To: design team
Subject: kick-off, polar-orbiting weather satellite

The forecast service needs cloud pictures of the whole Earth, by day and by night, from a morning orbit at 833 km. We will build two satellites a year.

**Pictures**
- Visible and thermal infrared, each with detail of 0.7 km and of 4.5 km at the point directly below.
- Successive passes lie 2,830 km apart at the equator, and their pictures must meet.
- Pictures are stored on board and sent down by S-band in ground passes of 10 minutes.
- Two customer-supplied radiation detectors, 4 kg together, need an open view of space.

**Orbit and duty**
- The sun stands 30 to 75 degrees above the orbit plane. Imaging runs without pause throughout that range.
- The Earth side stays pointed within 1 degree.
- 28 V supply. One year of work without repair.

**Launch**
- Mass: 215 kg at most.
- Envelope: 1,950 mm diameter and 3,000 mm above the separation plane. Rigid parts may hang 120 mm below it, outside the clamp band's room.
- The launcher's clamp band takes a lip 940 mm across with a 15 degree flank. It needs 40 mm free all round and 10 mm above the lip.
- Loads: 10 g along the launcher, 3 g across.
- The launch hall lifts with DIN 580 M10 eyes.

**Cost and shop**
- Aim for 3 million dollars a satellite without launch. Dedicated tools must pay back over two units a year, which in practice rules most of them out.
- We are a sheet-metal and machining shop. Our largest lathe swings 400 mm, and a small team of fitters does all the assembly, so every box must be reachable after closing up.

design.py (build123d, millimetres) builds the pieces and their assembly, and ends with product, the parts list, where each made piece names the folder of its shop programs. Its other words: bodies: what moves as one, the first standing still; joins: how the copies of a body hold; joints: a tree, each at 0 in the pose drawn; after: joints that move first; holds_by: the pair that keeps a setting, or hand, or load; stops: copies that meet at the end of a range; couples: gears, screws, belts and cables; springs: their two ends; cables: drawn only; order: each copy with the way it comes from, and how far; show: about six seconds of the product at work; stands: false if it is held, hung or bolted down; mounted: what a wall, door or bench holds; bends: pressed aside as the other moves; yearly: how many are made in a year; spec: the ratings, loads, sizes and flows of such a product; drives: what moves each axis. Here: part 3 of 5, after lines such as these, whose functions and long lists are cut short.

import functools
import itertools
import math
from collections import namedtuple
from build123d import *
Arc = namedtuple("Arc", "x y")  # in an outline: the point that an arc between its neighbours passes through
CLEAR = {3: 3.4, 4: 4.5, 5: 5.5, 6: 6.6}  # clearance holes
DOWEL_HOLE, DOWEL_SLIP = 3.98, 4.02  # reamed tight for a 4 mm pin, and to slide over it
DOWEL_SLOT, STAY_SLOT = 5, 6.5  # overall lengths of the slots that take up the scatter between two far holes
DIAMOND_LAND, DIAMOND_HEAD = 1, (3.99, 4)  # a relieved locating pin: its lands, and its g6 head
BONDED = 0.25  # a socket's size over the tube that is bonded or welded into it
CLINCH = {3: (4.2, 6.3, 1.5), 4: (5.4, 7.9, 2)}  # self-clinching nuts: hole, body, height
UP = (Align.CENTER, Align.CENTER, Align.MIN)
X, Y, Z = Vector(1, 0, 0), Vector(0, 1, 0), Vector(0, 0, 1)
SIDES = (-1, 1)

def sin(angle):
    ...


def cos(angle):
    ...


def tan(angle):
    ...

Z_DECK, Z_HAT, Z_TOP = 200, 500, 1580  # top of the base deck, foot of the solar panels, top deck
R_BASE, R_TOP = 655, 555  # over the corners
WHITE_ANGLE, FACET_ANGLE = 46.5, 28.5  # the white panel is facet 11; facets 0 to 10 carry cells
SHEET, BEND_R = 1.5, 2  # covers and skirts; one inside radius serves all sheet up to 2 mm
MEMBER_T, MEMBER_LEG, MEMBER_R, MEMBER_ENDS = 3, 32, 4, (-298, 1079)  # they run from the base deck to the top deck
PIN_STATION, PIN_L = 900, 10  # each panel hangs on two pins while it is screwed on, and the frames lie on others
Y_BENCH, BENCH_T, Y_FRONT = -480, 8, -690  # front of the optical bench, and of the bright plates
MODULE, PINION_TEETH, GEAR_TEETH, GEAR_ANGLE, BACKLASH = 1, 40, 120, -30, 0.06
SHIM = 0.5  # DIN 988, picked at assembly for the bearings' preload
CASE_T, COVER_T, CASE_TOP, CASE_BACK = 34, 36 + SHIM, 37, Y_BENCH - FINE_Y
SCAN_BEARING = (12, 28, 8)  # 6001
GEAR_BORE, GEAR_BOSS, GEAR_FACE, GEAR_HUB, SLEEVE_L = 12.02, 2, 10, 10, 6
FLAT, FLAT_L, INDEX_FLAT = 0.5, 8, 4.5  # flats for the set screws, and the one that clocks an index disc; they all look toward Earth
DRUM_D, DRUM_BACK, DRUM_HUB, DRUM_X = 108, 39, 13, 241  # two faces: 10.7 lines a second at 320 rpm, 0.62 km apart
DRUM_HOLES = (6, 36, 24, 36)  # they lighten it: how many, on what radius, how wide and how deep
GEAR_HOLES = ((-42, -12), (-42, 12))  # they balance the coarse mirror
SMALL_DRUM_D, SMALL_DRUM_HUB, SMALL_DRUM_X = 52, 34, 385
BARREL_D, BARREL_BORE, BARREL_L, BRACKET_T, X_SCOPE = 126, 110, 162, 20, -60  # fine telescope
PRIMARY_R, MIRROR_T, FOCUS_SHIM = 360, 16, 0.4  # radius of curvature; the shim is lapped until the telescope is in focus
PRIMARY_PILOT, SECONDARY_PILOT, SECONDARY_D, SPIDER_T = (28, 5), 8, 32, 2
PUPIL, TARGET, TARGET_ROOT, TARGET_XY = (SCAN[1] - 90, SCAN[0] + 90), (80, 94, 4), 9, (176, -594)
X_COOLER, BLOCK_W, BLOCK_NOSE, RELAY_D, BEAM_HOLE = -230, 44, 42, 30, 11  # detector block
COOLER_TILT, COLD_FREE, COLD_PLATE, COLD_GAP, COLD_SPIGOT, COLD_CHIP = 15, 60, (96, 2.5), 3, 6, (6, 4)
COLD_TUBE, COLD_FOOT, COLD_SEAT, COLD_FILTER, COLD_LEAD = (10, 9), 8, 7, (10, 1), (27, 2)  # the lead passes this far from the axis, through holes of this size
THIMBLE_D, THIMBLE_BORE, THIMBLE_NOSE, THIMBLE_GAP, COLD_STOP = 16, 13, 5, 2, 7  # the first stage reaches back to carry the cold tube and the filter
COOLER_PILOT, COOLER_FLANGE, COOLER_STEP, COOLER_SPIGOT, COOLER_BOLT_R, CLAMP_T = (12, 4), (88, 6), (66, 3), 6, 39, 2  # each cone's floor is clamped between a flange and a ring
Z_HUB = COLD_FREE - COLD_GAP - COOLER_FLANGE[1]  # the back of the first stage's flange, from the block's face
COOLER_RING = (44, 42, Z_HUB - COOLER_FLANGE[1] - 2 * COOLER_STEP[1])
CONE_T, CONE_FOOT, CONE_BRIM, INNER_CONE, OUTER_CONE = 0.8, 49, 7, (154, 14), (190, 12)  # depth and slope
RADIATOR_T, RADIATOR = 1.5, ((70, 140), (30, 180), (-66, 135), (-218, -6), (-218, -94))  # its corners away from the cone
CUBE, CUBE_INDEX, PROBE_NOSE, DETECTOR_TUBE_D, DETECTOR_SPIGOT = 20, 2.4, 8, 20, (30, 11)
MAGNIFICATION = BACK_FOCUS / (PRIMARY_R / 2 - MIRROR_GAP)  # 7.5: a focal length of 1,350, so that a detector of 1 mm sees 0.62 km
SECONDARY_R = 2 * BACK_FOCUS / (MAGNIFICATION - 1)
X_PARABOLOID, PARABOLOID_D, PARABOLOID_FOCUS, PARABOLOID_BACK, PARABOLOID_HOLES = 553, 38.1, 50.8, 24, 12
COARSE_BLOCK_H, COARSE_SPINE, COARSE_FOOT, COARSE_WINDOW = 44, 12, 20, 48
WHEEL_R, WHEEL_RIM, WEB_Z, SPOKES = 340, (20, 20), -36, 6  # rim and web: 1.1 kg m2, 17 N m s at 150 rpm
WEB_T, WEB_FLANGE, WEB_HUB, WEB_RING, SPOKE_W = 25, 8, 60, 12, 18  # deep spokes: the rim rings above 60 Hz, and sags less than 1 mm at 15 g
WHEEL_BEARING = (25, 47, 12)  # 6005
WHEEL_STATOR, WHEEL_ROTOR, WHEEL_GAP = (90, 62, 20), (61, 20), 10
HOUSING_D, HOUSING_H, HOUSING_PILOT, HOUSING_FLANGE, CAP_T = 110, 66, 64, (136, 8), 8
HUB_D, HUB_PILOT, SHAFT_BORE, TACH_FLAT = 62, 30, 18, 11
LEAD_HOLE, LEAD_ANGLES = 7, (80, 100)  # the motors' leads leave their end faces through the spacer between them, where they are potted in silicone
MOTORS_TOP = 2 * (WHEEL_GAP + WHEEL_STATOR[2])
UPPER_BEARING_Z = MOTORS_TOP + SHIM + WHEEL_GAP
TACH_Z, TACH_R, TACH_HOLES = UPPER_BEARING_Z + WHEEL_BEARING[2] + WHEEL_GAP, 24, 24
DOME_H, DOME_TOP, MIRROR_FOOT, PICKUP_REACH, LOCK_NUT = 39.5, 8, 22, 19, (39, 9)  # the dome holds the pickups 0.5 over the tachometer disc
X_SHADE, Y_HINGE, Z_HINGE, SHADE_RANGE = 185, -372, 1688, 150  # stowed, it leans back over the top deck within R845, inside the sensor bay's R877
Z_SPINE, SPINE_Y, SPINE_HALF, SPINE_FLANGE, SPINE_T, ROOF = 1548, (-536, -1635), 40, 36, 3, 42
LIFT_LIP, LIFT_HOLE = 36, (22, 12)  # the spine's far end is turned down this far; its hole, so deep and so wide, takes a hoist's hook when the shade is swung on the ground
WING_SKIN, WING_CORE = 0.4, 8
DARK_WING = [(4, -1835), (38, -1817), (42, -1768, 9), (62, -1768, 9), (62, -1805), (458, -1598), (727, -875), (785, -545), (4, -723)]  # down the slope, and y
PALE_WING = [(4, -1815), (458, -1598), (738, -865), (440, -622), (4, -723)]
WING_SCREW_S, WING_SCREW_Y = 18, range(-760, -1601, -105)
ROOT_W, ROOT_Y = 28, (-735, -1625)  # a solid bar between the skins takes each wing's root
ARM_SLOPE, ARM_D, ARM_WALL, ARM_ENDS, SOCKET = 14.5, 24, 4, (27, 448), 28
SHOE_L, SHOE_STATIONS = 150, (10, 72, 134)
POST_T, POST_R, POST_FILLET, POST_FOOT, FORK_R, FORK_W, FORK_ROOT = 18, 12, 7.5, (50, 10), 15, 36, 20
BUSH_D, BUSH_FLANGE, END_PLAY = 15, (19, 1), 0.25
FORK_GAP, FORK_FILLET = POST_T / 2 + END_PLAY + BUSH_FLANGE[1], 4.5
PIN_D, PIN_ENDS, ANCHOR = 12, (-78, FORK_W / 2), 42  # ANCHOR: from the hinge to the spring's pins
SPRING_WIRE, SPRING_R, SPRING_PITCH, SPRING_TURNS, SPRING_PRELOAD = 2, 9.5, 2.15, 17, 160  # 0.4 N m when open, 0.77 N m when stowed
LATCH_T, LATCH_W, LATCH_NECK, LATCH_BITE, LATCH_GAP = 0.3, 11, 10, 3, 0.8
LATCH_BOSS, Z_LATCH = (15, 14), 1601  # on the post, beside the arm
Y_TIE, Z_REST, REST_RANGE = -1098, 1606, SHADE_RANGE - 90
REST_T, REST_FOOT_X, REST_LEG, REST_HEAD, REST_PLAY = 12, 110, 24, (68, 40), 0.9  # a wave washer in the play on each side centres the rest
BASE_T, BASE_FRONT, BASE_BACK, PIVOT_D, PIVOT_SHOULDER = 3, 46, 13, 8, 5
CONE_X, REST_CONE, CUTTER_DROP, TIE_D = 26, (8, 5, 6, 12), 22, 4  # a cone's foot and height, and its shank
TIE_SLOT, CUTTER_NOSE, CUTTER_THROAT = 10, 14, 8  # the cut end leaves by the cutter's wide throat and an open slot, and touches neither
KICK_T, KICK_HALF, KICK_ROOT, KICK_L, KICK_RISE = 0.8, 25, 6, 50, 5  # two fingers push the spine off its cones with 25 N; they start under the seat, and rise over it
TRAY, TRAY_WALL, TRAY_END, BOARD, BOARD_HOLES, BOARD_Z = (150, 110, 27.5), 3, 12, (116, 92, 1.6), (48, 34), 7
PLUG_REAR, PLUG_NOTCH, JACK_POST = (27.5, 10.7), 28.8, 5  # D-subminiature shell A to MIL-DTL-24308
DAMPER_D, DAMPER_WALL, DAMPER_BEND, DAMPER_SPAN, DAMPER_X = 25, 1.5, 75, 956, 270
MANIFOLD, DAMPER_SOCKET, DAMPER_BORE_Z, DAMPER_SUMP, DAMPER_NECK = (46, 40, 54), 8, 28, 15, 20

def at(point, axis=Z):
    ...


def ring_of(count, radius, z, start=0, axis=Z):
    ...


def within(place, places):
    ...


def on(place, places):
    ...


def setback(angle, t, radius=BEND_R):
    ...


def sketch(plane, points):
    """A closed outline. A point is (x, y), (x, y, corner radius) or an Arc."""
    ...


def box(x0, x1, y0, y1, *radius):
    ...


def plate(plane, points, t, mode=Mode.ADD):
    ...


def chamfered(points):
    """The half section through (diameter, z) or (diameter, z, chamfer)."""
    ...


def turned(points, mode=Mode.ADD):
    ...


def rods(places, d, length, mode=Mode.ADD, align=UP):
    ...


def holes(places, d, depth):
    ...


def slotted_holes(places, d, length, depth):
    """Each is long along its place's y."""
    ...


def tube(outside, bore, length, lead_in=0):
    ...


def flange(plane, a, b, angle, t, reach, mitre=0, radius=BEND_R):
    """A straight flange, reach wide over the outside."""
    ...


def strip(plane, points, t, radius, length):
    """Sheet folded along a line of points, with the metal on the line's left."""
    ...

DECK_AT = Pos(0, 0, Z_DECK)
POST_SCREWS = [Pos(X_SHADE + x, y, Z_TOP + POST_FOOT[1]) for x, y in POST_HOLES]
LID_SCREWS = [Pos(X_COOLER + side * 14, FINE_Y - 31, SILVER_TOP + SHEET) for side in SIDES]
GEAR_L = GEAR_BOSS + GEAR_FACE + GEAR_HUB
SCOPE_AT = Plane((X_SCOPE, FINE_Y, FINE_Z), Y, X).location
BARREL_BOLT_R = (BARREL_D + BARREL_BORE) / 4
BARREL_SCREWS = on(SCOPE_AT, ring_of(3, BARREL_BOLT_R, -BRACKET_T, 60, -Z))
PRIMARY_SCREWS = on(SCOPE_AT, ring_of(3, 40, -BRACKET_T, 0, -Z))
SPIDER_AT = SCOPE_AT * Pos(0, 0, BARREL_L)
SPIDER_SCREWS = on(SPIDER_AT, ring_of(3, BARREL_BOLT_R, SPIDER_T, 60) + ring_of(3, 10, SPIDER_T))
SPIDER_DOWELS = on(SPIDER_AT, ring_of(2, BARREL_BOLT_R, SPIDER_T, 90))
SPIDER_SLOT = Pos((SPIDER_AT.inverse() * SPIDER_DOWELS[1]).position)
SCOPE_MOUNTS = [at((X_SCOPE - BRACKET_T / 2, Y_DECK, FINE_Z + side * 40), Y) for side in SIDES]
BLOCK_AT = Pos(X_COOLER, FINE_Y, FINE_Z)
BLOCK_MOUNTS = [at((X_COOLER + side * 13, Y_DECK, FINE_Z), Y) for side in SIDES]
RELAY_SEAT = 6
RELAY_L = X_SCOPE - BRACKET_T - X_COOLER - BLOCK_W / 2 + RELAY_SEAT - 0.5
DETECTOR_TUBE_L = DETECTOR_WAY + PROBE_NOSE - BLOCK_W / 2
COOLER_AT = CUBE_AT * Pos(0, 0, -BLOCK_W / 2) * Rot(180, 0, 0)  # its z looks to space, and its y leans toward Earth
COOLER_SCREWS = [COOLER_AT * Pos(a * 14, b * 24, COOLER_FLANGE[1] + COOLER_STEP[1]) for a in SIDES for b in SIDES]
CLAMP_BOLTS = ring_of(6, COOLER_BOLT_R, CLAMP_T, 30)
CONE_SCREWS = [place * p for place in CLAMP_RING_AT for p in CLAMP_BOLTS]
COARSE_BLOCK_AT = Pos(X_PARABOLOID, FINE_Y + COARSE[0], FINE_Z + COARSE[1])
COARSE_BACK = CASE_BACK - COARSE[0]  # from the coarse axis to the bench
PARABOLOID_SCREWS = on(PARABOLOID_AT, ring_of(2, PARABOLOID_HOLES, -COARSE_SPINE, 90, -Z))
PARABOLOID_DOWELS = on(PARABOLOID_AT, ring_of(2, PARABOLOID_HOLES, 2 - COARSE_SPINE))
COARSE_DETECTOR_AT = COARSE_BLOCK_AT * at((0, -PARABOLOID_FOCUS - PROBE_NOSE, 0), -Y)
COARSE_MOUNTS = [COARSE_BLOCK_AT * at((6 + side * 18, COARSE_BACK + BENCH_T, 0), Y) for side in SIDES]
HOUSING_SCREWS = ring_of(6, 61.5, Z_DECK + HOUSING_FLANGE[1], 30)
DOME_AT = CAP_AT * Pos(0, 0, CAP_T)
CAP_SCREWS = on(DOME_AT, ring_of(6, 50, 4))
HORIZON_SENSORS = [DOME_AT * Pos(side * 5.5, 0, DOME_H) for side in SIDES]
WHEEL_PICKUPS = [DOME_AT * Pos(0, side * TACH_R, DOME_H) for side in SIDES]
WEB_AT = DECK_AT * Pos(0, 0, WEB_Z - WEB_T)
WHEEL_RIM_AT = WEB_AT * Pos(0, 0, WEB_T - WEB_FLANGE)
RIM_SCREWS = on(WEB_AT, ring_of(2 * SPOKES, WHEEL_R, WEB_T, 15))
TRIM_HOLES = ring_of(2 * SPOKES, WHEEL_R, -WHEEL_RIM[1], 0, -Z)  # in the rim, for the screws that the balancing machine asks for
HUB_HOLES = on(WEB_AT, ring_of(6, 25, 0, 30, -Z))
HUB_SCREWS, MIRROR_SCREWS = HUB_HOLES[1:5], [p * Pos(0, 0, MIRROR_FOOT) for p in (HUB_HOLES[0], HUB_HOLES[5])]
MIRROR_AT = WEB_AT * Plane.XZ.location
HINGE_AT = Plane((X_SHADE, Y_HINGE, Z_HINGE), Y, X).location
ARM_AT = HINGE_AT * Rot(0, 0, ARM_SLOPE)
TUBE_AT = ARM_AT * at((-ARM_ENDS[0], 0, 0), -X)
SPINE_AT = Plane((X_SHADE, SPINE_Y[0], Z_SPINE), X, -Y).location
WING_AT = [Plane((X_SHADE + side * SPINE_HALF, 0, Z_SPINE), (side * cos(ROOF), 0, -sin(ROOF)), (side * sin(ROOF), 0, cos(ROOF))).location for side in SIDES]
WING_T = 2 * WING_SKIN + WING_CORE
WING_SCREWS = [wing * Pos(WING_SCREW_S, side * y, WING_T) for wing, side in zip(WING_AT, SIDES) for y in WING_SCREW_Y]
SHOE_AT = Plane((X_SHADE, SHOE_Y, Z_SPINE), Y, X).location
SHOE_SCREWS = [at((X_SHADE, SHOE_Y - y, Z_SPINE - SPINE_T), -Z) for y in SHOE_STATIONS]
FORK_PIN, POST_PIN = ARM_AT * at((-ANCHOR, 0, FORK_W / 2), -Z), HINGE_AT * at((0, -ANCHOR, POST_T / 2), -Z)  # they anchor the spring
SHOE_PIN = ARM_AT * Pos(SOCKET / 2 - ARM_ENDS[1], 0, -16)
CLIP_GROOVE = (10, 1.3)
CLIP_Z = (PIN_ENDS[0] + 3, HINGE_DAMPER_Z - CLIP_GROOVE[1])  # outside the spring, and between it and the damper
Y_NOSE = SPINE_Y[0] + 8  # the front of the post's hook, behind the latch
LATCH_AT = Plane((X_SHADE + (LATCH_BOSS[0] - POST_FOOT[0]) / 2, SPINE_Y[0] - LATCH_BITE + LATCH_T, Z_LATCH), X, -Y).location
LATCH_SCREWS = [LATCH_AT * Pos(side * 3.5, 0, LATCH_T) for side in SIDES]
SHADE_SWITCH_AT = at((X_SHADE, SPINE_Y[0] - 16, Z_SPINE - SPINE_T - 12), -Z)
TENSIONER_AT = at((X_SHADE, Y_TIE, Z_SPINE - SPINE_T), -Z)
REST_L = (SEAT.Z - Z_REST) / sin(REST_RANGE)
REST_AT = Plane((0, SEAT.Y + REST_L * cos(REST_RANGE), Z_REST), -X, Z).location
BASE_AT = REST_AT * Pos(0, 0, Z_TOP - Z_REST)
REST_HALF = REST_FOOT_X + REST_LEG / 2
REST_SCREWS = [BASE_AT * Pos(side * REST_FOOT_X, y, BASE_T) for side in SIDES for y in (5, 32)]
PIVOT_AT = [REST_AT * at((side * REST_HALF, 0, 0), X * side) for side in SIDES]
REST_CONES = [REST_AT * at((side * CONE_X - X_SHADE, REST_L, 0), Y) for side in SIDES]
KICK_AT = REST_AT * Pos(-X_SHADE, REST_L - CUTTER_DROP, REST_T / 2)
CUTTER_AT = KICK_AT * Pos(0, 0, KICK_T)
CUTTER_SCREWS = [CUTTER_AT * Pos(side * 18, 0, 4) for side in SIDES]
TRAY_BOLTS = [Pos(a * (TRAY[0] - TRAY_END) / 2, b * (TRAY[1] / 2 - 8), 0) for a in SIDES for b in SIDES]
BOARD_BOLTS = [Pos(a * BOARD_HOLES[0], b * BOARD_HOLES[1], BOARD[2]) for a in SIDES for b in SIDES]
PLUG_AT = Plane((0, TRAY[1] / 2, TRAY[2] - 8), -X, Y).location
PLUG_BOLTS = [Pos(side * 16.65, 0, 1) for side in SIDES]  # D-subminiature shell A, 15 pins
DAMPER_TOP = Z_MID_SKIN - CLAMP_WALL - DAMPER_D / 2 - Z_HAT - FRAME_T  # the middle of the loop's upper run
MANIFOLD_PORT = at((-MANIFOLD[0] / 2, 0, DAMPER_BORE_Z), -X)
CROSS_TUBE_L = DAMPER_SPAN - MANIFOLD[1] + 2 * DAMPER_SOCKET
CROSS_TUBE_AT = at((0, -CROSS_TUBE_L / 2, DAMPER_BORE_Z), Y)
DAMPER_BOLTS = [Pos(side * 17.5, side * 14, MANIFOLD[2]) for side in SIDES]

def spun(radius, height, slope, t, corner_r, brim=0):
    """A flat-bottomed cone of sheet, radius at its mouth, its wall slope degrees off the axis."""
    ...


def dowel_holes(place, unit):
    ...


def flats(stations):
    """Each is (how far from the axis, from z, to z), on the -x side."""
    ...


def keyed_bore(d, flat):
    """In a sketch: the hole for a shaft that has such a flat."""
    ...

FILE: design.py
def teeth(count, phase):
    """Outline of a 20 degree involute wheel."""
    pitch = MODULE * count / 2
    base, root, tip = pitch * cos(20), pitch - 1.25 * MODULE, pitch + MODULE
    involute = lambda r: math.degrees(math.sqrt(max(r / base, 1) ** 2 - 1) - math.acos(min(base / r, 1)))
    half = lambda r: math.degrees((math.pi * MODULE / 2 - BACKLASH) / (2 * pitch)) + involute(pitch) - involute(r)
    points = []
    for i in range(count):
        for side, r in ((-1, root), (-1, pitch), (-1, tip), (1, tip), (1, pitch), (1, root)):
            angle = phase + 360 * i / count + side * half(r)
            points.append(Arc(r * cos(angle), r * sin(angle)) if r == pitch else (r * cos(angle), r * sin(angle)))
    return points


def gear_blank(count):
    tip, back = MODULE * (count + 2), GEAR_BOSS + GEAR_FACE
    return [(GEAR_BORE, 0), (17, 0), (17, GEAR_BOSS), (tip, GEAR_BOSS), (tip, back), (24, back), (24, GEAR_L, 0.5), (GEAR_BORE, GEAR_L)]


def gear(count, phase, balancing=()):
    with BuildPart() as part:
        turned([point for point in gear_blank(count) if point[0] < MODULE * count])
        plate(Plane.XY.offset(GEAR_BOSS), teeth(count, phase), GEAR_FACE)
        holes([Pos(0, 0, GEAR_L)], GEAR_BORE, GEAR_L)
        holes([at((-12, 0, GEAR_L - GEAR_HUB / 2), -X)], 4, 8)
        for x, y in balancing:
            holes([Pos(x, y, GEAR_L)], 13, GEAR_L)
    return part.part


def make_pinion():
    return gear(PINION_TEETH, (GEAR_ANGLE + 180 / PINION_TEETH) % (360 / PINION_TEETH))


def make_gear():
    return gear(GEAR_TEETH, 0, GEAR_HOLES)


def make_sleeve(outside, bore, length):
    with BuildPart() as part:
        tube(outside, bore, length, 0.3)
    return part.part


def make_scan_sleeve():
    return make_sleeve(16, 12.1, SLEEVE_L)


def make_long_sleeve():
    return make_sleeve(16, 12.1, CASE_T - SCAN_BEARING[2])


def make_index_sleeve():
    """Bears on the inner ring alone, and backs the index disc under the nut."""
    with BuildPart() as part:
        turned([(12.1, 0, 0.3), (16, 0, 0.3), (16, 1.5), (22, 1.5), (22, SLEEVE_L, 0.3), (12.1, SLEEVE_L, 0.3)])
    return part.part


def make_index_disc():
    """The shaft's flat clocks it to the mirror, and its tooth passes the pickup once a turn."""
    with BuildPart() as part:
        with BuildSketch():
            Circle(18)
            Rectangle(5, 23, align=(Align.CENTER, Align.MIN))
            keyed_bore(12.1, INDEX_FLAT + 0.05)
        extrude(amount=1)
    return part.part


SMALL_DRUM_FACE = SMALL_DRUM_HUB + 5 + SMALL_DRUM_D / 2
DRUM_RIDGE = DRUM_BACK + DRUM_D / 2
DRUM_L, SMALL_DRUM_L = DRUM_RIDGE - 0.5, SMALL_DRUM_FACE + SMALL_DRUM_D / 2 - 1
DRUM_BLANK = [(12, 9), (12, -DRUM_HUB, 0.5), (24, -DRUM_HUB, 0.5), (24, 0), (DRUM_D, 0, 0.5), (DRUM_D, DRUM_L), (0, DRUM_L), (0, 9)]
SMALL_DRUM_BLANK = [(10, 20), (10, 0, 0.5), (24, 0, 0.5), (24, SMALL_DRUM_HUB), (SMALL_DRUM_D, SMALL_DRUM_HUB, 0.5), (SMALL_DRUM_D, SMALL_DRUM_L), (0, SMALL_DRUM_L), (0, 20)]


def mirror_face(middle, toward):
    """Cuts a drum at 45 degrees through z = middle."""
    split(bisect_by=Plane((0, 0, middle), z_dir=toward + Z), keep=Keep.BOTTOM)


def make_fine_mirror():
    """Two faces meet in a ridge, so that it draws two lines a turn and is balanced in every plane."""
    count, radius, d, depth = DRUM_HOLES
    with BuildPart() as part:
        turned(DRUM_BLANK)
        for side in SIDES:
            mirror_face(DRUM_RIDGE, Y * side)
        holes(ring_of(count, radius, 0, 30, -Z), d, depth)
        holes([at((-12, 0, -DRUM_HUB / 2), -X)], 4, 8)
    return part.part


def make_coarse_mirror():
    with BuildPart() as part:
        turned(SMALL_DRUM_BLANK)
        mirror_face(SMALL_DRUM_FACE, X)
        holes([at((-12, 0, 8), -X)], 4, 9)
    return part.part


def make_telescope_bracket():
    radius, (pilot, depth) = BARREL_D / 2 + 2, PRIMARY_PILOT
    with BuildPart() as part:
        plate(Plane.XY.offset(-BRACKET_T), [(0, -radius), (CASE_BACK, -radius), (CASE_BACK, radius), (0, radius), Arc(-radius, 0)], BRACKET_T)
        plate(Plane.XY.offset(-BRACKET_T), box(72, CASE_BACK - 22, -49, 49, 10), BRACKET_T, Mode.SUBTRACT)
        holes([Pos()], RELAY_D - 6, BRACKET_T)
        holes([Pos()], pilot, depth + 1)  # H7
        holes([at((0, 0, -BRACKET_T), -Z)], RELAY_D + BONDED, RELAY_SEAT)
        holes(within(SCOPE_AT, BARREL_SCREWS), CLEAR[3], BRACKET_T)
        holes(within(SCOPE_AT, PRIMARY_SCREWS), CLEAR[4], BRACKET_T)
        holes(within(SCOPE_AT, SCOPE_MOUNTS), 5, BENCH_T + 15)
        dowel_holes(SCOPE_AT, "Telescope bracket")
    return part.part


def make_barrel():
    """The primary mirror's rim centres it."""
    with BuildPart() as part:
        tube(BARREL_D, BARREL_BORE, BARREL_L, 0.5)
        holes(ring_of(3, BARREL_BOLT_R, BARREL_L, 60) + ring_of(3, BARREL_BOLT_R, 0, 60, -Z), 3, 10)
        holes(within(SCOPE_AT, SPIDER_DOWELS), DOWEL_HOLE, PIN_L)
    return part.part


def figured(outline, corner, weight=1, place=Plane.XZ, mode=Mode.ADD):
    """Turns a half section, which a conic closes from its last point to its first; the conic's end tangents meet at corner."""
    with BuildSketch(place) as section:
        with BuildLine():
            Polyline(*outline)
            Bezier(outline[-1], corner, outline[0], weights=[1, weight, 1])
        make_face()
    revolve(section.sketch, Axis(place.origin, Z), mode=mode)


def make_primary_mirror():
    """A paraboloid. Its boss is centred in the bracket."""
    (pilot, depth), inner, outer = PRIMARY_PILOT, 11, DRUM_D / 2
    height, rim = lambda a, b: MIRROR_T + a * b / (2 * PRIMARY_R), BARREL_BORE - 0.04
    back = [(2 * inner, height(inner, inner)), (2 * inner, -depth), (pilot - 0.02, -depth, 0.5), (pilot - 0.02, 0), (rim, 0), (rim, 5), (DRUM_D, 6), (DRUM_D, height(outer, outer))]
    with BuildPart() as part:
        figured(chamfered(back), ((inner + outer) / 2, height(inner, outer)))
        holes(within(SCOPE_AT, PRIMARY_SCREWS), 4, BRACKET_T + 12)
    return part.part


def make_secondary_mirror():
    """A hyperboloid, whose foci are the primary's and the detector. Its pilot is centred in the spider."""
    spread = ((MAGNIFICATION + 1) / (MAGNIFICATION - 1)) ** 2 - 1
    a, b = SECONDARY_R / spread, SECONDARY_R / math.sqrt(spread)
    reach, pilot, end = math.asinh(SECONDARY_D / 2 / b), SECONDARY_PILOT - 0.02, FOCUS_SHIM + SPIDER_T
    back = [(0, -MIRROR_T), (0, end), (pilot, end, 0.3), (pilot, 0), (SECONDARY_D, 0, 0.5), (SECONDARY_D, a * (math.cosh(reach) - 1) - MIRROR_T)]
    with BuildPart() as part:
        figured(chamfered(back), (b * math.tanh(reach / 2), -MIRROR_T), math.cosh(reach / 2))
        holes(within(SPIDER_AT * Pos(0, 0, -FOCUS_SHIM), SPIDER_SCREWS[3:]), 3, end + 9)
    return part.part


def make_focus_shim():
    with BuildPart() as part:
        tube(28, SECONDARY_PILOT + 0.3, FOCUS_SHIM)
        holes(within(SPIDER_AT, SPIDER_SCREWS[3:]), CLEAR[3], SPIDER_T)
    return part.part


def make_spider():
    """Carries the secondary, and masks the pupil but for one window, on the side toward Earth. One dowel places it, and the other, in a radial slot, clocks it."""
    toward = lambda radius, angle: (-radius * cos(angle), radius * sin(angle))
    (low, high), inner, outer = PUPIL, SECONDARY_D / 2, DRUM_D / 2
    window = [toward(inner, low), Arc(*toward(inner, 0)), toward(inner, high), toward(outer, high), Arc(*toward(outer, 0)), toward(outer, low)]
    with BuildPart() as part:
        with BuildSketch():
            Circle(BARREL_D / 2)
            add(sketch(Plane.XY, window), mode=Mode.SUBTRACT)
        extrude(amount=SPIDER_T)
        holes(within(SPIDER_AT, SPIDER_SCREWS), CLEAR[3], SPIDER_T)
        holes(within(SPIDER_AT, SPIDER_DOWELS[:1]), DOWEL_SLIP, SPIDER_T)
        slotted_holes([SPIDER_SLOT], DOWEL_SLIP, DOWEL_SLOT, SPIDER_T)
        holes([Pos(0, 0, SPIDER_T)], SECONDARY_PILOT, SPIDER_T)
    return part.part


def make_relay_tube():
    return ring(RELAY_D, RELAY_D - 6, RELAY_L)


def make_detector_tube():
    """Closes the cube's nest."""
    spigot, depth = DETECTOR_SPIGOT
    collar = [(spigot - 0.03, -depth, 0.5), (spigot - 0.03, 0), (spigot + 4, 0), (spigot + 4, 3), (DETECTOR_TUBE_D, 3)]
    with BuildPart() as part:
        turned([(BEAM_HOLE, -depth), *collar, (DETECTOR_TUBE_D, DETECTOR_TUBE_L), (BEAM_HOLE, DETECTOR_TUBE_L)])
        holes([Pos(0, 0, DETECTOR_TUBE_L)], 12, PROBE_NOSE + 3)
    return part.part


def make_detector_block():
    """A dichroic cube in its fitted nest passes the visible light on and turns the infrared down to the cooler, which is screwed to the sloping face."""
    half, (spigot, depth) = BLOCK_W / 2, DETECTOR_SPIGOT
    slope = lambda y: (y, y * tan(COOLER_TILT) - half / cos(COOLER_TILT))
    with BuildPart() as part:
        plate(Plane.YZ.offset(-half), [slope(-BLOCK_NOSE), (*slope(66), 12), (100, -half), (CASE_BACK, -half), (CASE_BACK, half), (-BLOCK_NOSE, half)], BLOCK_W)
        with BuildSketch(Plane.YZ.offset(-half)) as nest:
            Rectangle(CUBE + 0.05, CUBE + 0.05, rotation=COOLER_TILT)
            with PolarLocations((CUBE - 4) * cos(45), 4, 45 + COOLER_TILT):
                Circle(3.45)
        extrude(nest.sketch, amount=half + CUBE / 2, mode=Mode.SUBTRACT)
        holes([at((-half, 0, 0), -X)], spigot, depth + 0.5)
        holes([at((half, 0, 0), X)], BEAM_HOLE, half)
        holes(within(BLOCK_AT, [COOLER_AT]), COOLER_PILOT[0], half)  # H7
        holes(within(BLOCK_AT, COOLER_SCREWS), 4, COOLER_FLANGE[1] + COOLER_STEP[1] + 11)
        holes(within(BLOCK_AT, BLOCK_MOUNTS), 5, BENCH_T + 15)
        holes(within(BLOCK_AT, LID_SCREWS), 3, 11)
        dowel_holes(BLOCK_AT, "Detector block")
    return part.part


def cooler_flange(z, way):
    """The flange that backs a cone's floor at z, the step that centres it, and the spigot that the insulating ring is bonded on."""
    (rim, t), (step, high), spigot = COOLER_FLANGE, COOLER_STEP, COOLER_RING[1] - 0.1
    return [(rim, z - way * t), (rim, z), (step - 0.3, z), (step - 0.3, z + way * high), (spigot, z + way * high), (spigot, z + way * (high + COOLER_SPIGOT), 0.3)]


def lead_hole(z):
    holes([Pos(-COLD_LEAD[0], 0, z)], COLD_LEAD[1], z)


def make_cooler_base():
    (pilot, depth), flange, room, floor = COOLER_PILOT, cooler_flange(COOLER_FLANGE[1], 1), THIMBLE_D + 2 * THIMBLE_GAP, THIMBLE_NOSE - THIMBLE_GAP
    top = flange[-1][1]
    with BuildPart() as part:
        turned([(COLD_STOP + 1, -depth), (pilot - 0.03, -depth, 0.3), (pilot - 0.03, 0), *flange, (room, top), (room, floor), (COLD_STOP + 1, floor)])
        holes(within(COOLER_AT, COOLER_SCREWS), CLEAR[4], top)
        holes(within(COOLER_AT, CONE_SCREWS[:6]), 3, top)
        lead_hole(top)
    return part.part


TUBE_SEAT = COLD_TUBE[0] + 0.05
HUB_BORES = ((THIMBLE_BORE, COLD_FOOT + COLD_SEAT), (TUBE_SEAT, COLD_FOOT))  # from the face toward the plate, down to these heights


def cooler_hub_section():
    flange, (window, t) = cooler_flange(Z_HUB, -1), COLD_FILTER
    nose = [(THIMBLE_D, THIMBLE_NOSE, 0.3), (window + 0.05, THIMBLE_NOSE), (window + 0.05, THIMBLE_NOSE + t), (COLD_STOP, THIMBLE_NOSE + t)]
    return [(COLD_STOP, flange[0][1]), *flange, (THIMBLE_D, flange[-1][1]), *nose]


def make_cooler_hub():
    """The first stage's root. Its gilded flange is the floor under the cold plate, and its thimble shields the cold tube."""
    face = COLD_FREE - COLD_GAP
    with BuildPart() as part:
        turned(cooler_hub_section())
        for d, floor in HUB_BORES:
            holes([Pos(0, 0, face)], d, face - floor)
        holes(within(COOLER_AT, CONE_SCREWS[6:]), 3, 2 * COOLER_FLANGE[1])
        lead_hole(face)
    return part.part


def make_clamp_ring():
    with BuildPart() as part:
        tube(COOLER_FLANGE[0], COOLER_STEP[0] + 0.2, CLAMP_T)
        holes(CLAMP_BOLTS, CLEAR[3], CLAMP_T)
    return part.part


def cone_mouth(cone):
    return CONE_FOOT + cone[0] * tan(cone[1])


def cooler_cone(cone, brim=0):
    with BuildPart() as part:
        spun(cone_mouth(cone), *cone, CONE_T, 3, brim)
        holes([Pos(0, 0, CONE_T)], COOLER_STEP[0], CONE_T)
        holes(CLAMP_BOLTS, CLEAR[3], CLAMP_T)
    return part.part


def make_outer_cone():
    """Screens the inner cone from the warm bay."""
    return cooler_cone(OUTER_CONE)


def make_inner_cone():
    return cooler_cone(INNER_CONE, CONE_BRIM)


def make_cooler_radiator():
    """Bonded to the inner cone's brim; white toward space, and polished behind."""
    mouth = round(cone_mouth(INNER_CONE))
    rim = [((mouth + CONE_BRIM) * cos(angle), (mouth + CONE_BRIM) * sin(angle)) for angle in (-90, -40, 10)]
    with BuildPart() as part:
        plate(Plane.XY, [*((x, y, 10) for x, y in RADIATOR), rim[0], Arc(*rim[1]), rim[2]], RADIATOR_T)
        holes([Pos(0, 0, RADIATOR_T)], 2 * mouth + 2, RADIATOR_T)
    return part.part


def make_cooler_ring():
    return ring(*COOLER_RING)


def make_cold_tube():
    return ring(*COLD_TUBE, COLD_FREE - COLD_FOOT)


def make_cold_plate():
    """White toward space, and gilded behind. The detector lies in the seat at the end of its spigot, and its lead leaves through the plate."""
    (d, t), spigot, seat, floor = COLD_PLATE, COLD_TUBE[1] - 0.04, COLD_CHIP[0] + 0.05, COLD_CHIP[1] / 2 - COLD_SPIGOT
    with BuildPart() as part:
        turned([(0, floor), (seat, floor), (seat, -COLD_SPIGOT), (spigot, -COLD_SPIGOT, 0.3), (spigot, 0), (d, 0), (d, t), (0, t)])
        holes([Pos(-COLD_CHIP[0] / 4, 0, t)], COLD_LEAD[1], t - floor)
        lead_hole(t)
    return part.part


def make_coarse_block():
    """Its spine carries the paraboloid, and its arm the detector, whose nose a shim brings to the focus."""
    inner, outer, foot, arm = PARABOLOID_BACK, PARABOLOID_BACK + COARSE_SPINE, COARSE_BACK - COARSE_FOOT, SHIM - PARABOLOID_FOCUS - PROBE_NOSE
    outline = [(-inner, COARSE_BACK), (-inner, foot), (inner, foot, 7), (inner, -PARABOLOID_FOCUS, 7), (-13, -PARABOLOID_FOCUS), (-13, arm), (outer, arm), (outer, COARSE_BACK)]
    with BuildPart() as part:
        plate(Plane.XY.offset(-COARSE_BLOCK_H / 2), outline, COARSE_BLOCK_H)
        holes(within(COARSE_BLOCK_AT, [COARSE_DETECTOR_AT]), 12, PROBE_NOSE)
        holes(within(COARSE_BLOCK_AT, PARABOLOID_SCREWS), CLEAR[4], COARSE_SPINE)
        holes(within(COARSE_BLOCK_AT, [p * Pos(0, 0, COARSE_SPINE) for p in PARABOLOID_DOWELS]), DOWEL_HOLE, 14)
        holes(within(COARSE_BLOCK_AT, COARSE_MOUNTS), 5, BENCH_T + 15)
        dowel_holes(COARSE_BLOCK_AT, "Coarse block")
    return part.part


# ================================================================ momentum wheel
def lead_holes(radius, z):
    holes([at((radius * cos(a), radius * sin(a), z), (cos(a), sin(a), 0)) for a in LEAD_ANGLES], LEAD_HOLE, 12)


def make_wheel_housing():
    _, seat, width = WHEEL_BEARING  # 6005, H7
    (rim, t), bore = HOUSING_FLANGE, WHEEL_STATOR[0]
    with BuildPart() as part:
        turned([(seat, -width, 0.5), (HOUSING_PILOT, -width, 1), (HOUSING_PILOT, 0), (rim, 0, 0.5), (rim, t, 0.5), (HOUSING_D, t), (HOUSING_D, HOUSING_H, 0.5),
                (bore + 0.04, HOUSING_H, 0.8), (bore + 0.04, WHEEL_GAP), (bore - 6, WHEEL_GAP), (bore - 6, 6), (42, 6), (42, 0), (seat, 0)])
        holes(within(DECK_AT, HOUSING_SCREWS), CLEAR[5], t)
        holes([Pos(p.position.X, p.position.Y, HOUSING_H) for p in CAP_SCREWS], 4, 12)
        lead_holes(HOUSING_D / 2, MOTORS_TOP - WHEEL_STATOR[2] - WHEEL_GAP / 2)
    return part.part


def make_wheel_cap():
    _, seat, width = WHEEL_BEARING
    spigot, low = MOTORS_TOP - HOUSING_H, UPPER_BEARING_Z - HOUSING_H
    with BuildPart() as part:
        turned([(42, spigot), (WHEEL_STATOR[0], spigot, 0.8), (WHEEL_STATOR[0], 0), (HOUSING_D, 0), (HOUSING_D, CAP_T, 0.5), (60, CAP_T), (60, low + width, 0.8), (seat, low + width, 0.5), (seat, low), (42, low)])
        turned([(0, spigot), (WHEEL_STATOR[0] - 8, spigot), (WHEEL_STATOR[0] - 8, spigot + 3), (0, spigot + 3)], Mode.SUBTRACT)
        holes(ring_of(6, 50, CAP_T), CLEAR[4], CAP_T)
    return part.part


def make_sensor_dome():
    """Covers the tachometer disc; the horizon sensors look down the hollow shaft from its top."""
    with BuildPart() as part:
        turned([(60.1, 0, 0.5), (HOUSING_D, 0, 0.5), (HOUSING_D, 4), (68, 4), (68, DOME_H, 1), (0, DOME_H), (0, DOME_H - DOME_TOP), (60.1, DOME_H - DOME_TOP)])
        holes(within(DOME_AT, CAP_SCREWS), CLEAR[4], 4)
        holes(within(DOME_AT, HORIZON_SENSORS + WHEEL_PICKUPS), 8, DOME_TOP)
    return part.part


SHAFT_TOP = TACH_Z + LOCK_NUT[1] + 3
WHEEL_FLATS = ((TACH_FLAT, TACH_Z - 0.5, SHAFT_TOP),)


def make_wheel_shaft():
    """6005 seats, M25 x 1.5 for the lock nut, and a flat that clocks the tachometer disc; the hub runs 0.5 under the housing as a labyrinth."""
    d, _, width = WHEEL_BEARING
    foot, top = WEB_Z - WEB_T, SHAFT_TOP
    with BuildPart() as part:
        turned([(SHAFT_BORE, foot), (HUB_PILOT, foot, 0.5), (HUB_PILOT, WEB_Z), (HUB_D, WEB_Z, 0.5), (HUB_D, -width - 0.5, 0.5), (31, -width - 0.5), (31, -width), (d, -width), (d, top, 1), (SHAFT_BORE, top)])
        holes(within(DECK_AT, HUB_HOLES), 4, WEB_T + 14)
        flats(WHEEL_FLATS)
    return part.part


def make_wheel_sleeve():
    return make_sleeve(31, 25.1, WHEEL_GAP)


def make_stator_spacer():
    with BuildPart() as part:
        tube(WHEEL_STATOR[0] - 0.1, WHEEL_STATOR[0] - 8, WHEEL_GAP, 0.3)
        lead_holes(WHEEL_STATOR[0] / 2, WHEEL_GAP / 2)
    return part.part


def make_tach_disc():
    """One hole of the row is left out, as the index."""
    with BuildPart() as part:
        with BuildSketch():
            Circle(28.5)
            keyed_bore(WHEEL_BEARING[0] + 0.1, TACH_FLAT + 0.05)
        extrude(amount=1.5)
        holes(ring_of(TACH_HOLES, TACH_R, 1.5)[1:], 3.2, 1.5)
    return part.part


def make_wheel_web():
    """Its outer ring centres the rim, which is screwed under its flange."""
    pilot, outside, step = 2 * WHEEL_R - WHEEL_RIM[0] - 0.4, 2 * WHEEL_R + WHEEL_RIM[0], WEB_T - WEB_FLANGE
    with BuildPart() as part:
        turned([(HUB_PILOT + 0.05, 0), (pilot, 0), (pilot, step), (outside, step), (outside, WEB_T), (HUB_PILOT + 0.05, WEB_T)])
        with BuildSketch() as windows:
            Circle(WHEEL_R - WHEEL_RIM[0] / 2 - WEB_RING)
            Circle(WEB_HUB, mode=Mode.SUBTRACT)
            with PolarLocations(0, SPOKES):
                Rectangle(WHEEL_R, SPOKE_W, align=(Align.MIN, Align.CENTER), mode=Mode.SUBTRACT)
            fillet(windows.vertices(), 14)
        extrude(windows.sketch, amount=WEB_T, mode=Mode.SUBTRACT)
        holes(within(WEB_AT, HUB_HOLES), CLEAR[4], WEB_T)
        holes(within(WEB_AT, RIM_SCREWS), CLEAR[5], WEB_FLANGE)
    return part.part


def make_wheel_rim():
    width, height = WHEEL_RIM
    with BuildPart() as part:
        revolve(sketch(Plane.XZ, box(WHEEL_R - width / 2, WHEEL_R + width / 2, -height, 0)), Axis.Z)
        holes(within(WHEEL_RIM_AT, RIM_SCREWS), 5, WEB_FLANGE + 13)
        holes(TRIM_HOLES, 5, height)
    return part.part

def make_horizon_mirror():
    """Its polished slope turns the sensors' view 60 degrees off the axis, so that it sweeps both horizons."""
    with BuildPart() as part:
        plate(Plane.XY.offset(-18), [(10, 0), (30, 0), (30, -MIRROR_FOOT), (13, -MIRROR_FOOT, 7), (-4, -46), (10 - 40 * tan(30), -46), (10, -6, 7)], 36)
        holes(within(MIRROR_AT, MIRROR_SCREWS), CLEAR[4], MIRROR_FOOT)
    return part.part


# ================================================================ sunshade
def make_post():
    """Hinge post; its nose reaches over the deck's edge as the shade's stop, and the boss above it carries the latch."""
    width, t = POST_FOOT
    deck, nose = Z_TOP - Z_HINGE, Z_SPINE - SPINE_T - Z_HINGE
    hook, tip, rim = Y_NOSE - Y_HINGE, SPINE_Y[0] - 28 - Y_HINGE, -R_TOP * cos(WHITE_ANGLE / 2) - 8 - Y_HINGE
    face, (low, top) = LATCH_AT.position.Y - Y_HINGE, (Z_LATCH + side * LATCH_BOSS[1] / 2 - Z_HINGE for side in SIDES)
    column = [(-30, deck + t), (-30, deck), (30, deck), (30, deck + t), (POST_R, deck + t, POST_FILLET), (POST_R, 0), Arc(0, POST_R), (-POST_R, 0), (-POST_R, deck + t, POST_FILLET)]
    boss = [(hook, deck - 6), (hook + 16, deck + t), (hook + 4, deck + t, POST_FILLET), (hook + 4, top), (face, top), (face, low), (hook, low - 2, POST_FILLET)]
    with BuildPart() as part:
        plate(Plane.XY.offset(-width / 2), [(60, deck), (60, deck + t), (hook, deck + t), (hook, nose, POST_FILLET), (tip, nose), (tip, nose - 12), (rim, nose - 12), (rim, deck, POST_FILLET)], width)
        plate(Plane.XY.offset(-POST_T / 2), column, POST_T)
        plate(Plane.XY.offset(-width / 2), boss, LATCH_BOSS[0])
        holes([Pos(0, 0, POST_T / 2)], PIN_D, POST_T)
        holes([Pos(0, -ANCHOR, POST_T / 2)], DOWEL_HOLE, POST_T)
        holes([at((0, POST_R, 0), Y)], 4, POST_R - 4)
        holes(within(HINGE_AT, POST_SCREWS), CLEAR[4], t)
        holes(within(HINGE_AT, LATCH_SCREWS), 3, 9)
        holes(within(HINGE_AT, [SHADE_SWITCH_AT]), 12, 12)
    return part.part


def make_fork():
    end = -ARM_ENDS[0] - SOCKET
    with BuildPart() as part:
        plate(Plane.XY.offset(-FORK_W / 2), [(0, -FORK_R), Arc(FORK_R, 0), (0, FORK_R), (end, FORK_R), (end, -FORK_R)], FORK_W)
        plate(Plane.XZ.offset(-FORK_R), box(-FORK_ROOT, 2 * FORK_R, -FORK_GAP, FORK_GAP, FORK_FILLET), 2 * FORK_R, Mode.SUBTRACT)
        holes([Pos(0, 0, FORK_W / 2)], BUSH_D, FORK_W)
        holes([at((end, 0, 0), -X)], ARM_D + BONDED, SOCKET + 1)
        holes([Pos(-ANCHOR, 0, FORK_W / 2)], DOWEL_HOLE, FORK_W)
    return part.part


def make_bush():
    """Runs dry under a film of molybdenum disulphide; its flange takes the end thrust."""
    (rim, t), bore, length = BUSH_FLANGE, PIN_D + 0.06, FORK_W / 2 - FORK_GAP
    with BuildPart() as part:
        turned([(bore, -t, 0.3), (rim, -t), (rim, 0), (BUSH_D - 0.06, 0), (BUSH_D - 0.06, length, 0.3), (bore, length, 0.3)])
    return part.part


PIN_FLATS = ((PIN_D / 2 - FLAT, -FLAT_L / 2, FLAT_L / 2), (PIN_D / 2 - FLAT, PIN_ENDS[0], -FORK_W / 2))  # for the set screw and the damper


def make_hinge_pin():
    """Its grooves take DIN 6799 size 10 clips, which keep the damper and the spring on."""
    d, (root, width), (first, last) = PIN_D - 0.02, CLIP_GROOVE, PIN_ENDS
    with BuildPart() as part:
        turned([(0, first), (d, first, 0.5), *(point for z in CLIP_Z for point in ((d, z), (root, z), (root, z + width), (d, z + width))), (d, last, 0.5), (0, last)])
        flats(PIN_FLATS)
    return part.part


SPRING_LEG, SPRING_SKEW = ANCHOR + 4, math.degrees(math.asin((SPRING_R + 2 + SPRING_WIRE / 2) / ANCHOR))
SPRING_START = 180 + SPRING_SKEW  # where the leg from the post's pin meets the coil
SPRING_WRAP = 360 * SPRING_TURNS + 270 + 2 * SPRING_SKEW - ARM_SLOPE
SPRING_L = SPRING_PITCH * SPRING_WRAP / 360
SPRING_AT = HINGE_AT * Pos(0, 0, CLIP_Z[1] - SPRING_WIRE - SPRING_L)


def spring_legs():
    """The wire's four marks: the fixed tip, both ends of the coil, and the moving tip."""
    end = SPRING_START - SPRING_WRAP
    a, b = Vector(SPRING_R * cos(SPRING_START), SPRING_R * sin(SPRING_START), 0), Vector(SPRING_R * cos(end), SPRING_R * sin(end), SPRING_L)
    return a - Vector(sin(SPRING_START), -cos(SPRING_START)) * SPRING_LEG, a, b, b + Vector(sin(end), -cos(end)) * SPRING_LEG


def make_shade_spring():
    """Torsion spring; stowing winds it tighter."""
    (tip, a, b, other), over = spring_legs(), SPRING_WIRE / 2 + 0.05
    with BuildPart() as part:
        turned([(2 * SPRING_R + side * SPRING_WIRE, z) for side, z in ((-1, -over), (1, -over), (1, SPRING_L + over), (-1, SPRING_L + over))])
        rods([at(a, tip - a), at(b, other - b)], SPRING_WIRE + 0.02, SPRING_LEG)
    return part.part


def make_arm():
    length = ARM_ENDS[1] - ARM_ENDS[0]
    with BuildPart() as part:
        tube(ARM_D, ARM_D - 2 * ARM_WALL, length)
        holes(within(TUBE_AT, [p * Pos(0, 0, 100) for p in (FORK_PIN, SHOE_PIN)]), DOWEL_HOLE, 100)
    return part.part


def make_arm_collar():
    return make_sleeve(ARM_D + 4, ARM_D + 0.1, 16)


def make_shoe():
    """Joins the arm to the spine; the pin, not the socket's floor, places the arm."""
    mouth = (SHOE_AT.inverse() * ARM_AT * Pos(SOCKET - ARM_ENDS[1], 0, 0)).position
    top = (mouth.X - FORK_R * sin(ARM_SLOPE), mouth.Y + FORK_R * cos(ARM_SLOPE))
    heel = (mouth.X + FORK_R * sin(ARM_SLOPE), mouth.Y - FORK_R * cos(ARM_SLOPE))
    with BuildPart() as part:
        plate(Plane.XY.offset(-16), [(-SHOE_L, 0), (heel[0], 0), heel, top, (top[0] - 40, top[1] - 40 * tan(ARM_SLOPE), 10), (-SHOE_L, 14)], 32)
        holes([at(mouth, (cos(ARM_SLOPE), sin(ARM_SLOPE), 0))], ARM_D + BONDED, SOCKET + 1)
        holes(within(SHOE_AT, [SHOE_PIN * Pos(0, 0, 32)]), DOWEL_HOLE, 32)
        holes(within(SHOE_AT, SHOE_SCREWS), 5, SPINE_T + 11)
    return part.part


def make_spine():
    eaves = (SPINE_HALF + SPINE_FLANGE * cos(ROOF), -SPINE_FLANGE * sin(ROOF))
    length, lip = SPINE_Y[0] - SPINE_Y[1], SPINE_HALF - 6
    with BuildPart() as part:
        strip(Plane.XY, [eaves, (SPINE_HALF, 0), (-SPINE_HALF, 0), (-eaves[0], eaves[1])], SPINE_T, MEMBER_R, length)
        flange(Plane((0, -SPINE_T, 0), -X, Y), (lip, length), (-lip, length), -90, SPINE_T, LIFT_LIP, radius=MEMBER_R)
        holes([at((0, -LIFT_HOLE[0], length + setback(90, SPINE_T, MEMBER_R)), Z)], LIFT_HOLE[1], SPINE_T)
        holes(within(SPINE_AT, [TENSIONER_AT]), 8, SPINE_T)
        holes(within(SPINE_AT, [Pos(X_SHADE + side * CONE_X, Y_TIE, Z_SPINE) for side in SIDES]), REST_CONE[0] + 0.1, SPINE_T)
        holes(within(SPINE_AT, SHOE_SCREWS), CLEAR[5], SPINE_T)
        holes(within(SPINE_AT, WING_SCREWS), 3, WING_T + SPINE_T)
    return part.part


WING_MIDDLE, WING_ROOT = sum(ROOT_Y) / 2, DARK_WING[0][0]
ROOT_L = ROOT_Y[0] - ROOT_Y[1]


def wing_at(side, height):
    return WING_AT[side > 0] * Pos(0, side * WING_MIDDLE, height)


ROOT_BAR_AT = [wing_at(side, WING_SKIN) for side in SIDES]


def wing_layer(outline, side):
    return [(p[0], side * (p[1] - WING_MIDDLE), *p[2:]) for p in outline]


def wing_holes(t):
    holes([Pos(WING_SCREW_S, y - WING_MIDDLE, t) for y in WING_SCREW_Y], CLEAR[3], t)


def wing_skin(outline, side):
    with BuildPart() as part:
        plate(Plane.XY, wing_layer(outline, side), WING_SKIN)
        wing_holes(WING_SKIN)
    return part.part


def wing_core(outline, side):
    with BuildPart() as part:
        plate(Plane.XY, wing_layer(outline, side), WING_CORE)
        plate(Plane.XY, box(0, WING_ROOT + ROOT_W, -ROOT_L / 2 - 0.5, ROOT_L / 2 + 0.5), WING_CORE, Mode.SUBTRACT)
    return part.part


def make_dark_skin():
    return wing_skin(DARK_WING, -1)


def make_dark_core():
    return wing_core(DARK_WING, -1)


def make_pale_skin():
    return wing_skin(PALE_WING, 1)


def make_pale_core():
    return wing_core(PALE_WING, 1)


def make_root_bar():
    with BuildPart() as part:
        plate(Plane.XY, box(WING_ROOT, WING_ROOT + ROOT_W, -ROOT_L / 2, ROOT_L / 2), WING_CORE)
        wing_holes(WING_CORE)
    return part.part


def make_latch():
    """The spine's root presses it back by its neck, and it springs out over the root; the channel below the neck takes the rebound."""
    (head, height), radius, tip = LATCH_BOSS, 4 * LATCH_T, Z_SPINE + LATCH_GAP - Z_LATCH
    web, neck = LATCH_W / 2 - radius - LATCH_T, -height / 2 - LATCH_NECK
    half = [(web, tip), (web, neck), (LATCH_W / 2, neck), (LATCH_W / 2, -height / 2), (head / 2, -height / 2), (head / 2, height / 2, 2)]
    with BuildPart() as part:
        plate(Plane.XY, half + [(-p[0], *p[1:]) for p in half[::-1]], LATCH_T)
        for side in SIDES:
            flange(Plane.XY, *[(side * web, tip), (side * web, neck - 1)][::side], -90, LATCH_T, 4, 2, radius)
        holes(within(LATCH_AT, LATCH_SCREWS), CLEAR[3], LATCH_T)
    return part.part


def make_launch_rest():
    """Its tails stop it on the base. The tie runs down a slot in its head, through the cutter, to a swaged stop under the head."""
    (width, height), outer, inner = REST_HEAD, REST_HALF, REST_HALF - REST_LEG
    tail = (Z_REST - Z_TOP - BASE_T - REST_T / 2 * cos(REST_RANGE)) / sin(REST_RANGE)
    leg = lambda side: [(side * 7 - X_SHADE, REST_L - height, 3), (side * inner, 20), (side * inner, -tail), (side * (outer - 6), -tail), (side * outer, -10), (side * outer, 20),
                        (side * width / 2 - X_SHADE, REST_L - height - 10), (side * width / 2 - X_SHADE, REST_L)]
    with BuildPart() as part:
        plate(Plane.XY.offset(-REST_T / 2), leg(1) + leg(-1)[::-1], REST_T)
        plate(Plane((-X_SHADE, REST_L, -REST_T / 2)), box(-TIE_SLOT / 2, TIE_SLOT / 2, -CUTTER_DROP, 0), REST_T, Mode.SUBTRACT)
        holes(within(REST_AT, [KICK_AT]), CUTTER_NOSE + 0.4, REST_T)
        holes(within(REST_AT, CUTTER_SCREWS), 4, 2 * REST_T)
        holes([at((-X_SHADE, REST_L, 0), Y)], CLEAR[TIE_D], height)
        holes(within(REST_AT, REST_CONES), REST_CONE[2], REST_CONE[3] + 2)
        holes(within(REST_AT, PIVOT_AT), 6, 15)
    return part.part


def make_kick_spring():
    """Its foot is clamped under the cutter. The stowed spine presses both fingers down to the seat, and slides on their turned-down tips."""
    radius, slope = 4 * KICK_T, math.degrees(math.asin((KICK_ROOT + KICK_RISE) / KICK_L))
    root = CUTTER_DROP - KICK_ROOT - setback(90 - slope, KICK_T, radius)
    with BuildPart() as part:
        plate(Plane.XY, box(-KICK_HALF, KICK_HALF, -12, root), KICK_T)
        for left, right in ((-KICK_HALF, -TIE_SLOT / 2), (TIE_SLOT / 2, KICK_HALF)):
            finger = flange(Plane.XY, (right, root), (left, root), 90 - slope, KICK_T, KICK_L, radius=radius)
            reach = KICK_L - setback(90 - slope, KICK_T, radius)
            flange(finger, (right - left, reach), (0, reach), 3 * slope, KICK_T, 7, radius=radius)
        holes([Pos(0, 0, KICK_T)], CUTTER_NOSE + 0.4, KICK_T)
        holes(within(CUTTER_AT, CUTTER_SCREWS), CLEAR[4], 4)
    return part.part


def make_rest_base():
    """Two ears carry the rest's pivots; folded down, the rest lies on the lip."""
    inset, pivot = setback(90, BASE_T, MEMBER_R), Z_REST - Z_TOP
    half, front = REST_HALF + REST_PLAY + BASE_T - inset, BASE_FRONT - inset
    with BuildPart() as part:
        plate(Plane.XY, box(-half, half, -BASE_BACK, front), BASE_T)
        flange(Plane.XY, (half, front), (-half, front), 90, BASE_T, pivot - REST_T / 2, radius=MEMBER_R)
        for side in SIDES:
            flange(Plane.XY, *[(side * half, -BASE_BACK), (side * half, BASE_BACK)][::side], 90, BASE_T, pivot + 12, 2, MEMBER_R)
        holes(within(BASE_AT, [p * Pos(0, 0, REST_PLAY + BASE_T) for p in PIVOT_AT]), PIVOT_D + 0.03, BASE_T)
        holes(within(BASE_AT, REST_SCREWS), CLEAR[4], BASE_T)
    return part.part


def make_rest_cone():
    """Steep enough to take side loads, and open enough to let the spine swing off."""
    foot, height, shank, depth = REST_CONE
    with BuildPart() as part:
        turned([(0, -depth), (shank + 0.03, -depth, 0.5), (shank + 0.03, 0), (foot, 0), (foot - 2 * height * tan(25), height), (0, height)])
    return part.part


# ================================================================ electronics and dampers
def make_tray():
    length, width, height = TRAY
    with BuildPart() as part:
        plate(Plane.XY, box(-length / 2, length / 2, -width / 2, width / 2, 4), height)
        plate(Plane.XY.offset(2), box(TRAY_END - length / 2, length / 2 - TRAY_END, TRAY_WALL - width / 2, width / 2 - TRAY_WALL, 4.5), height, Mode.SUBTRACT)
        posts = [Pos(p.position.X, p.position.Y, 0) for p in BOARD_BOLTS]
        rods(posts, 7, BOARD_Z)
        rods(posts, 3, BOARD_Z, Mode.SUBTRACT)
        rods(TRAY_BOLTS, CLEAR[4], height, Mode.SUBTRACT)
        plate(Plane.XY.offset(height - 14), box(-PLUG_NOTCH / 2, PLUG_NOTCH / 2, width / 2 - 5, width), 14, Mode.SUBTRACT)
        holes(on(PLUG_AT, PLUG_BOLTS), 3, TRAY_WALL + 1)
    return part.part


def make_stack_lid():
    with BuildPart() as part:
        plate(Plane.XY, box(-TRAY[0] / 2, TRAY[0] / 2, -TRAY[1] / 2, TRAY[1] / 2, 4), SHEET)
        rods(TRAY_BOLTS, CLEAR[4], SHEET, Mode.SUBTRACT)
    return part.part


def make_board():
    with BuildPart() as part:
        plate(Plane.XY, box(-BOARD[0] / 2, BOARD[0] / 2, -BOARD[1] / 2, BOARD[1] / 2), BOARD[2])
        holes(BOARD_BOLTS, 3.2, BOARD[2])
    return part.part


DAMPER_BORE = DAMPER_D - 2 * DAMPER_WALL


def make_manifold():
    """A lower corner of the loop, with a port for the expansion chamber or the fill plug."""
    width, depth, height = MANIFOLD
    top, side = Pos(0, 0, height), at((0, -depth / 2, DAMPER_BORE_Z), -Y)
    with BuildPart() as part:
        Box(width, depth, height, align=UP)
        holes([top, side], DAMPER_D + BONDED, DAMPER_SOCKET)
        holes([top], DAMPER_BORE, height - DAMPER_SUMP)
        holes([side], DAMPER_NECK, depth / 2)
        holes([MANIFOLD_PORT], 12, width / 2)
        holes(DAMPER_BOLTS, CLEAR[4], height)
    return part.part


def damper_arch(foot, outside, bore=0):
    half = DAMPER_SPAN / 2
    with BuildLine(Plane.YZ) as path:
        FilletPolyline((-half, foot), (-half, DAMPER_TOP), (half, DAMPER_TOP), (half, foot), radius=DAMPER_BEND)
    with BuildSketch(Plane((0, -half, foot))) as section:
        Circle(outside / 2)
        if bore:
            Circle(bore / 2, mode=Mode.SUBTRACT)
    sweep(section.sketch, path.line)


def make_damper_tube():
    with BuildPart() as part:
        damper_arch(MANIFOLD[2] - DAMPER_SOCKET, DAMPER_D, DAMPER_BORE)
    return part.part


def make_cross_tube():
    return ring(DAMPER_D, DAMPER_BORE, CROSS_TUBE_L)


def make_damper_liquid():
    """It fills the loop, through the fill plug's port."""
    with BuildPart() as part:
        damper_arch(DAMPER_SUMP, DAMPER_BORE - 0.5)
        rods([CROSS_TUBE_AT], DAMPER_BORE - 0.5, CROSS_TUBE_L)
        rods([at((0, -DAMPER_SPAN / 2, DAMPER_BORE_Z), Y)], DAMPER_NECK - 0.5, DAMPER_SPAN)
    return part.part


# ================================================================ bought parts
@functools.cache
def screw(d, length, head="cap"):
    """ISO 4762 cap, ISO 7380 button, ISO 10642 countersunk or ISO 4026 set screw."""
    key = {"cap": {3: 2.5, 4: 3, 5: 4, 6: 5}, "button": {3: 2, 4: 2.5}, "sunk": {3: 2, 4: 2.5}, "set": {4: 2}}[head][d]
    wide, high = {"cap": (1.5 * d + 1, d), "button": (1.9 * d, 0.55 * d), "sunk": (2.24 * d, 0), "set": (d, 0)}[head]
    crown = {"cap": [(d, 0), (wide, 0), (wide, high, d / 10)], "button": [(d, 0), (wide, 0), (wide, d / 12), Arc(0.77 * wide, 0.7 * high), (0.47 * wide, high)], "sunk": [(d, -0.62 * d), (wide, 0)], "set": [(d, 0)]}[head]
    with BuildPart() as part:
        turned([(0, -length), (d, -length, 0.12 * d), *crown, (0, high)])
        with BuildSketch(Plane.XY.offset(high)):
            RegularPolygon(key / 2, 6, major_radius=False)
        extrude(amount=-0.4 * d, mode=Mode.SUBTRACT)
    return part.part


def hexagon(flats_across, height, z=0):
    plate(Plane.XY.offset(z), [(flats_across / 2 / cos(30) * cos(a), flats_across / 2 / cos(30) * sin(a)) for a in range(0, 360, 60)], height)


@functools.cache
def nut(d, flats_across, height):
    with BuildPart() as part:
        hexagon(flats_across, height)
        rods([Pos()], d, height, Mode.SUBTRACT)
    return part.part


@functools.cache
def clinch_nut(d):
    shank, body, height = CLINCH[d]
    with BuildPart() as part:
        turned([(d, -0.9), (shank, -0.9), (shank, 0), (body, 0), (body, height), (d, height)])
    return part.part


@functools.cache
def ring(outside, bore, length):
    with BuildPart() as part:
        tube(outside, bore, length)
    return part.part


@functools.cache
def dowel(length):
    with BuildPart() as part:
        turned([(0, 0), (4, 0, 0.4), (4, length, 0.4), (0, length)])
    return part.part


def make_diamond_pin(length):
    """Its head is relieved to two lands, which are pressed in square to the line to the round dowel."""
    (d, head), land = DIAMOND_HEAD, DIAMOND_LAND / 2
    reach = math.sqrt((d / 2) ** 2 - land ** 2)
    waist = land + reach * tan(30)
    with BuildPart() as part:
        turned([(0, 0), (4, 0, 0.4), (4, length - head), (d, length - head), (d, length, 0.3), (0, length)])
        for side in SIDES:
            relief = [(side * land, -reach), (side * waist, 0), (side * land, reach), (side * land, 3), (side * 3, 3), (side * 3, -3), (side * land, -3)]
            plate(Plane.XY.offset(length - head), relief, head, Mode.SUBTRACT)
    return part.part


def make_clip():
    with BuildPart() as part:
        tube(20, 10, 1.2)
        plate(Plane.XY, [(0, -4), (11, -4.5), (11, 4.5), (0, 4)], 1.2, Mode.SUBTRACT)
    return part.part


def make_lock_nut():
    with BuildPart() as part:
        tube(LOCK_NUT[0], 25, LOCK_NUT[1])
        with PolarLocations(LOCK_NUT[0] / 2, 4):
            Box(4, 5, LOCK_NUT[1], align=UP, mode=Mode.SUBTRACT)
    return part.part


def make_probe(thread, reach, flats_across, d, length):
    """A sensor, switch or plug that screws in by its nose: thread, spanner flats, body."""
    with BuildPart() as part:
        turned([(0, -reach), (thread, -reach, 0.5), (thread, 0), (d, 0), (d, length, 0.5), (0, length)])
        hexagon(flats_across, 4)
    return part.part
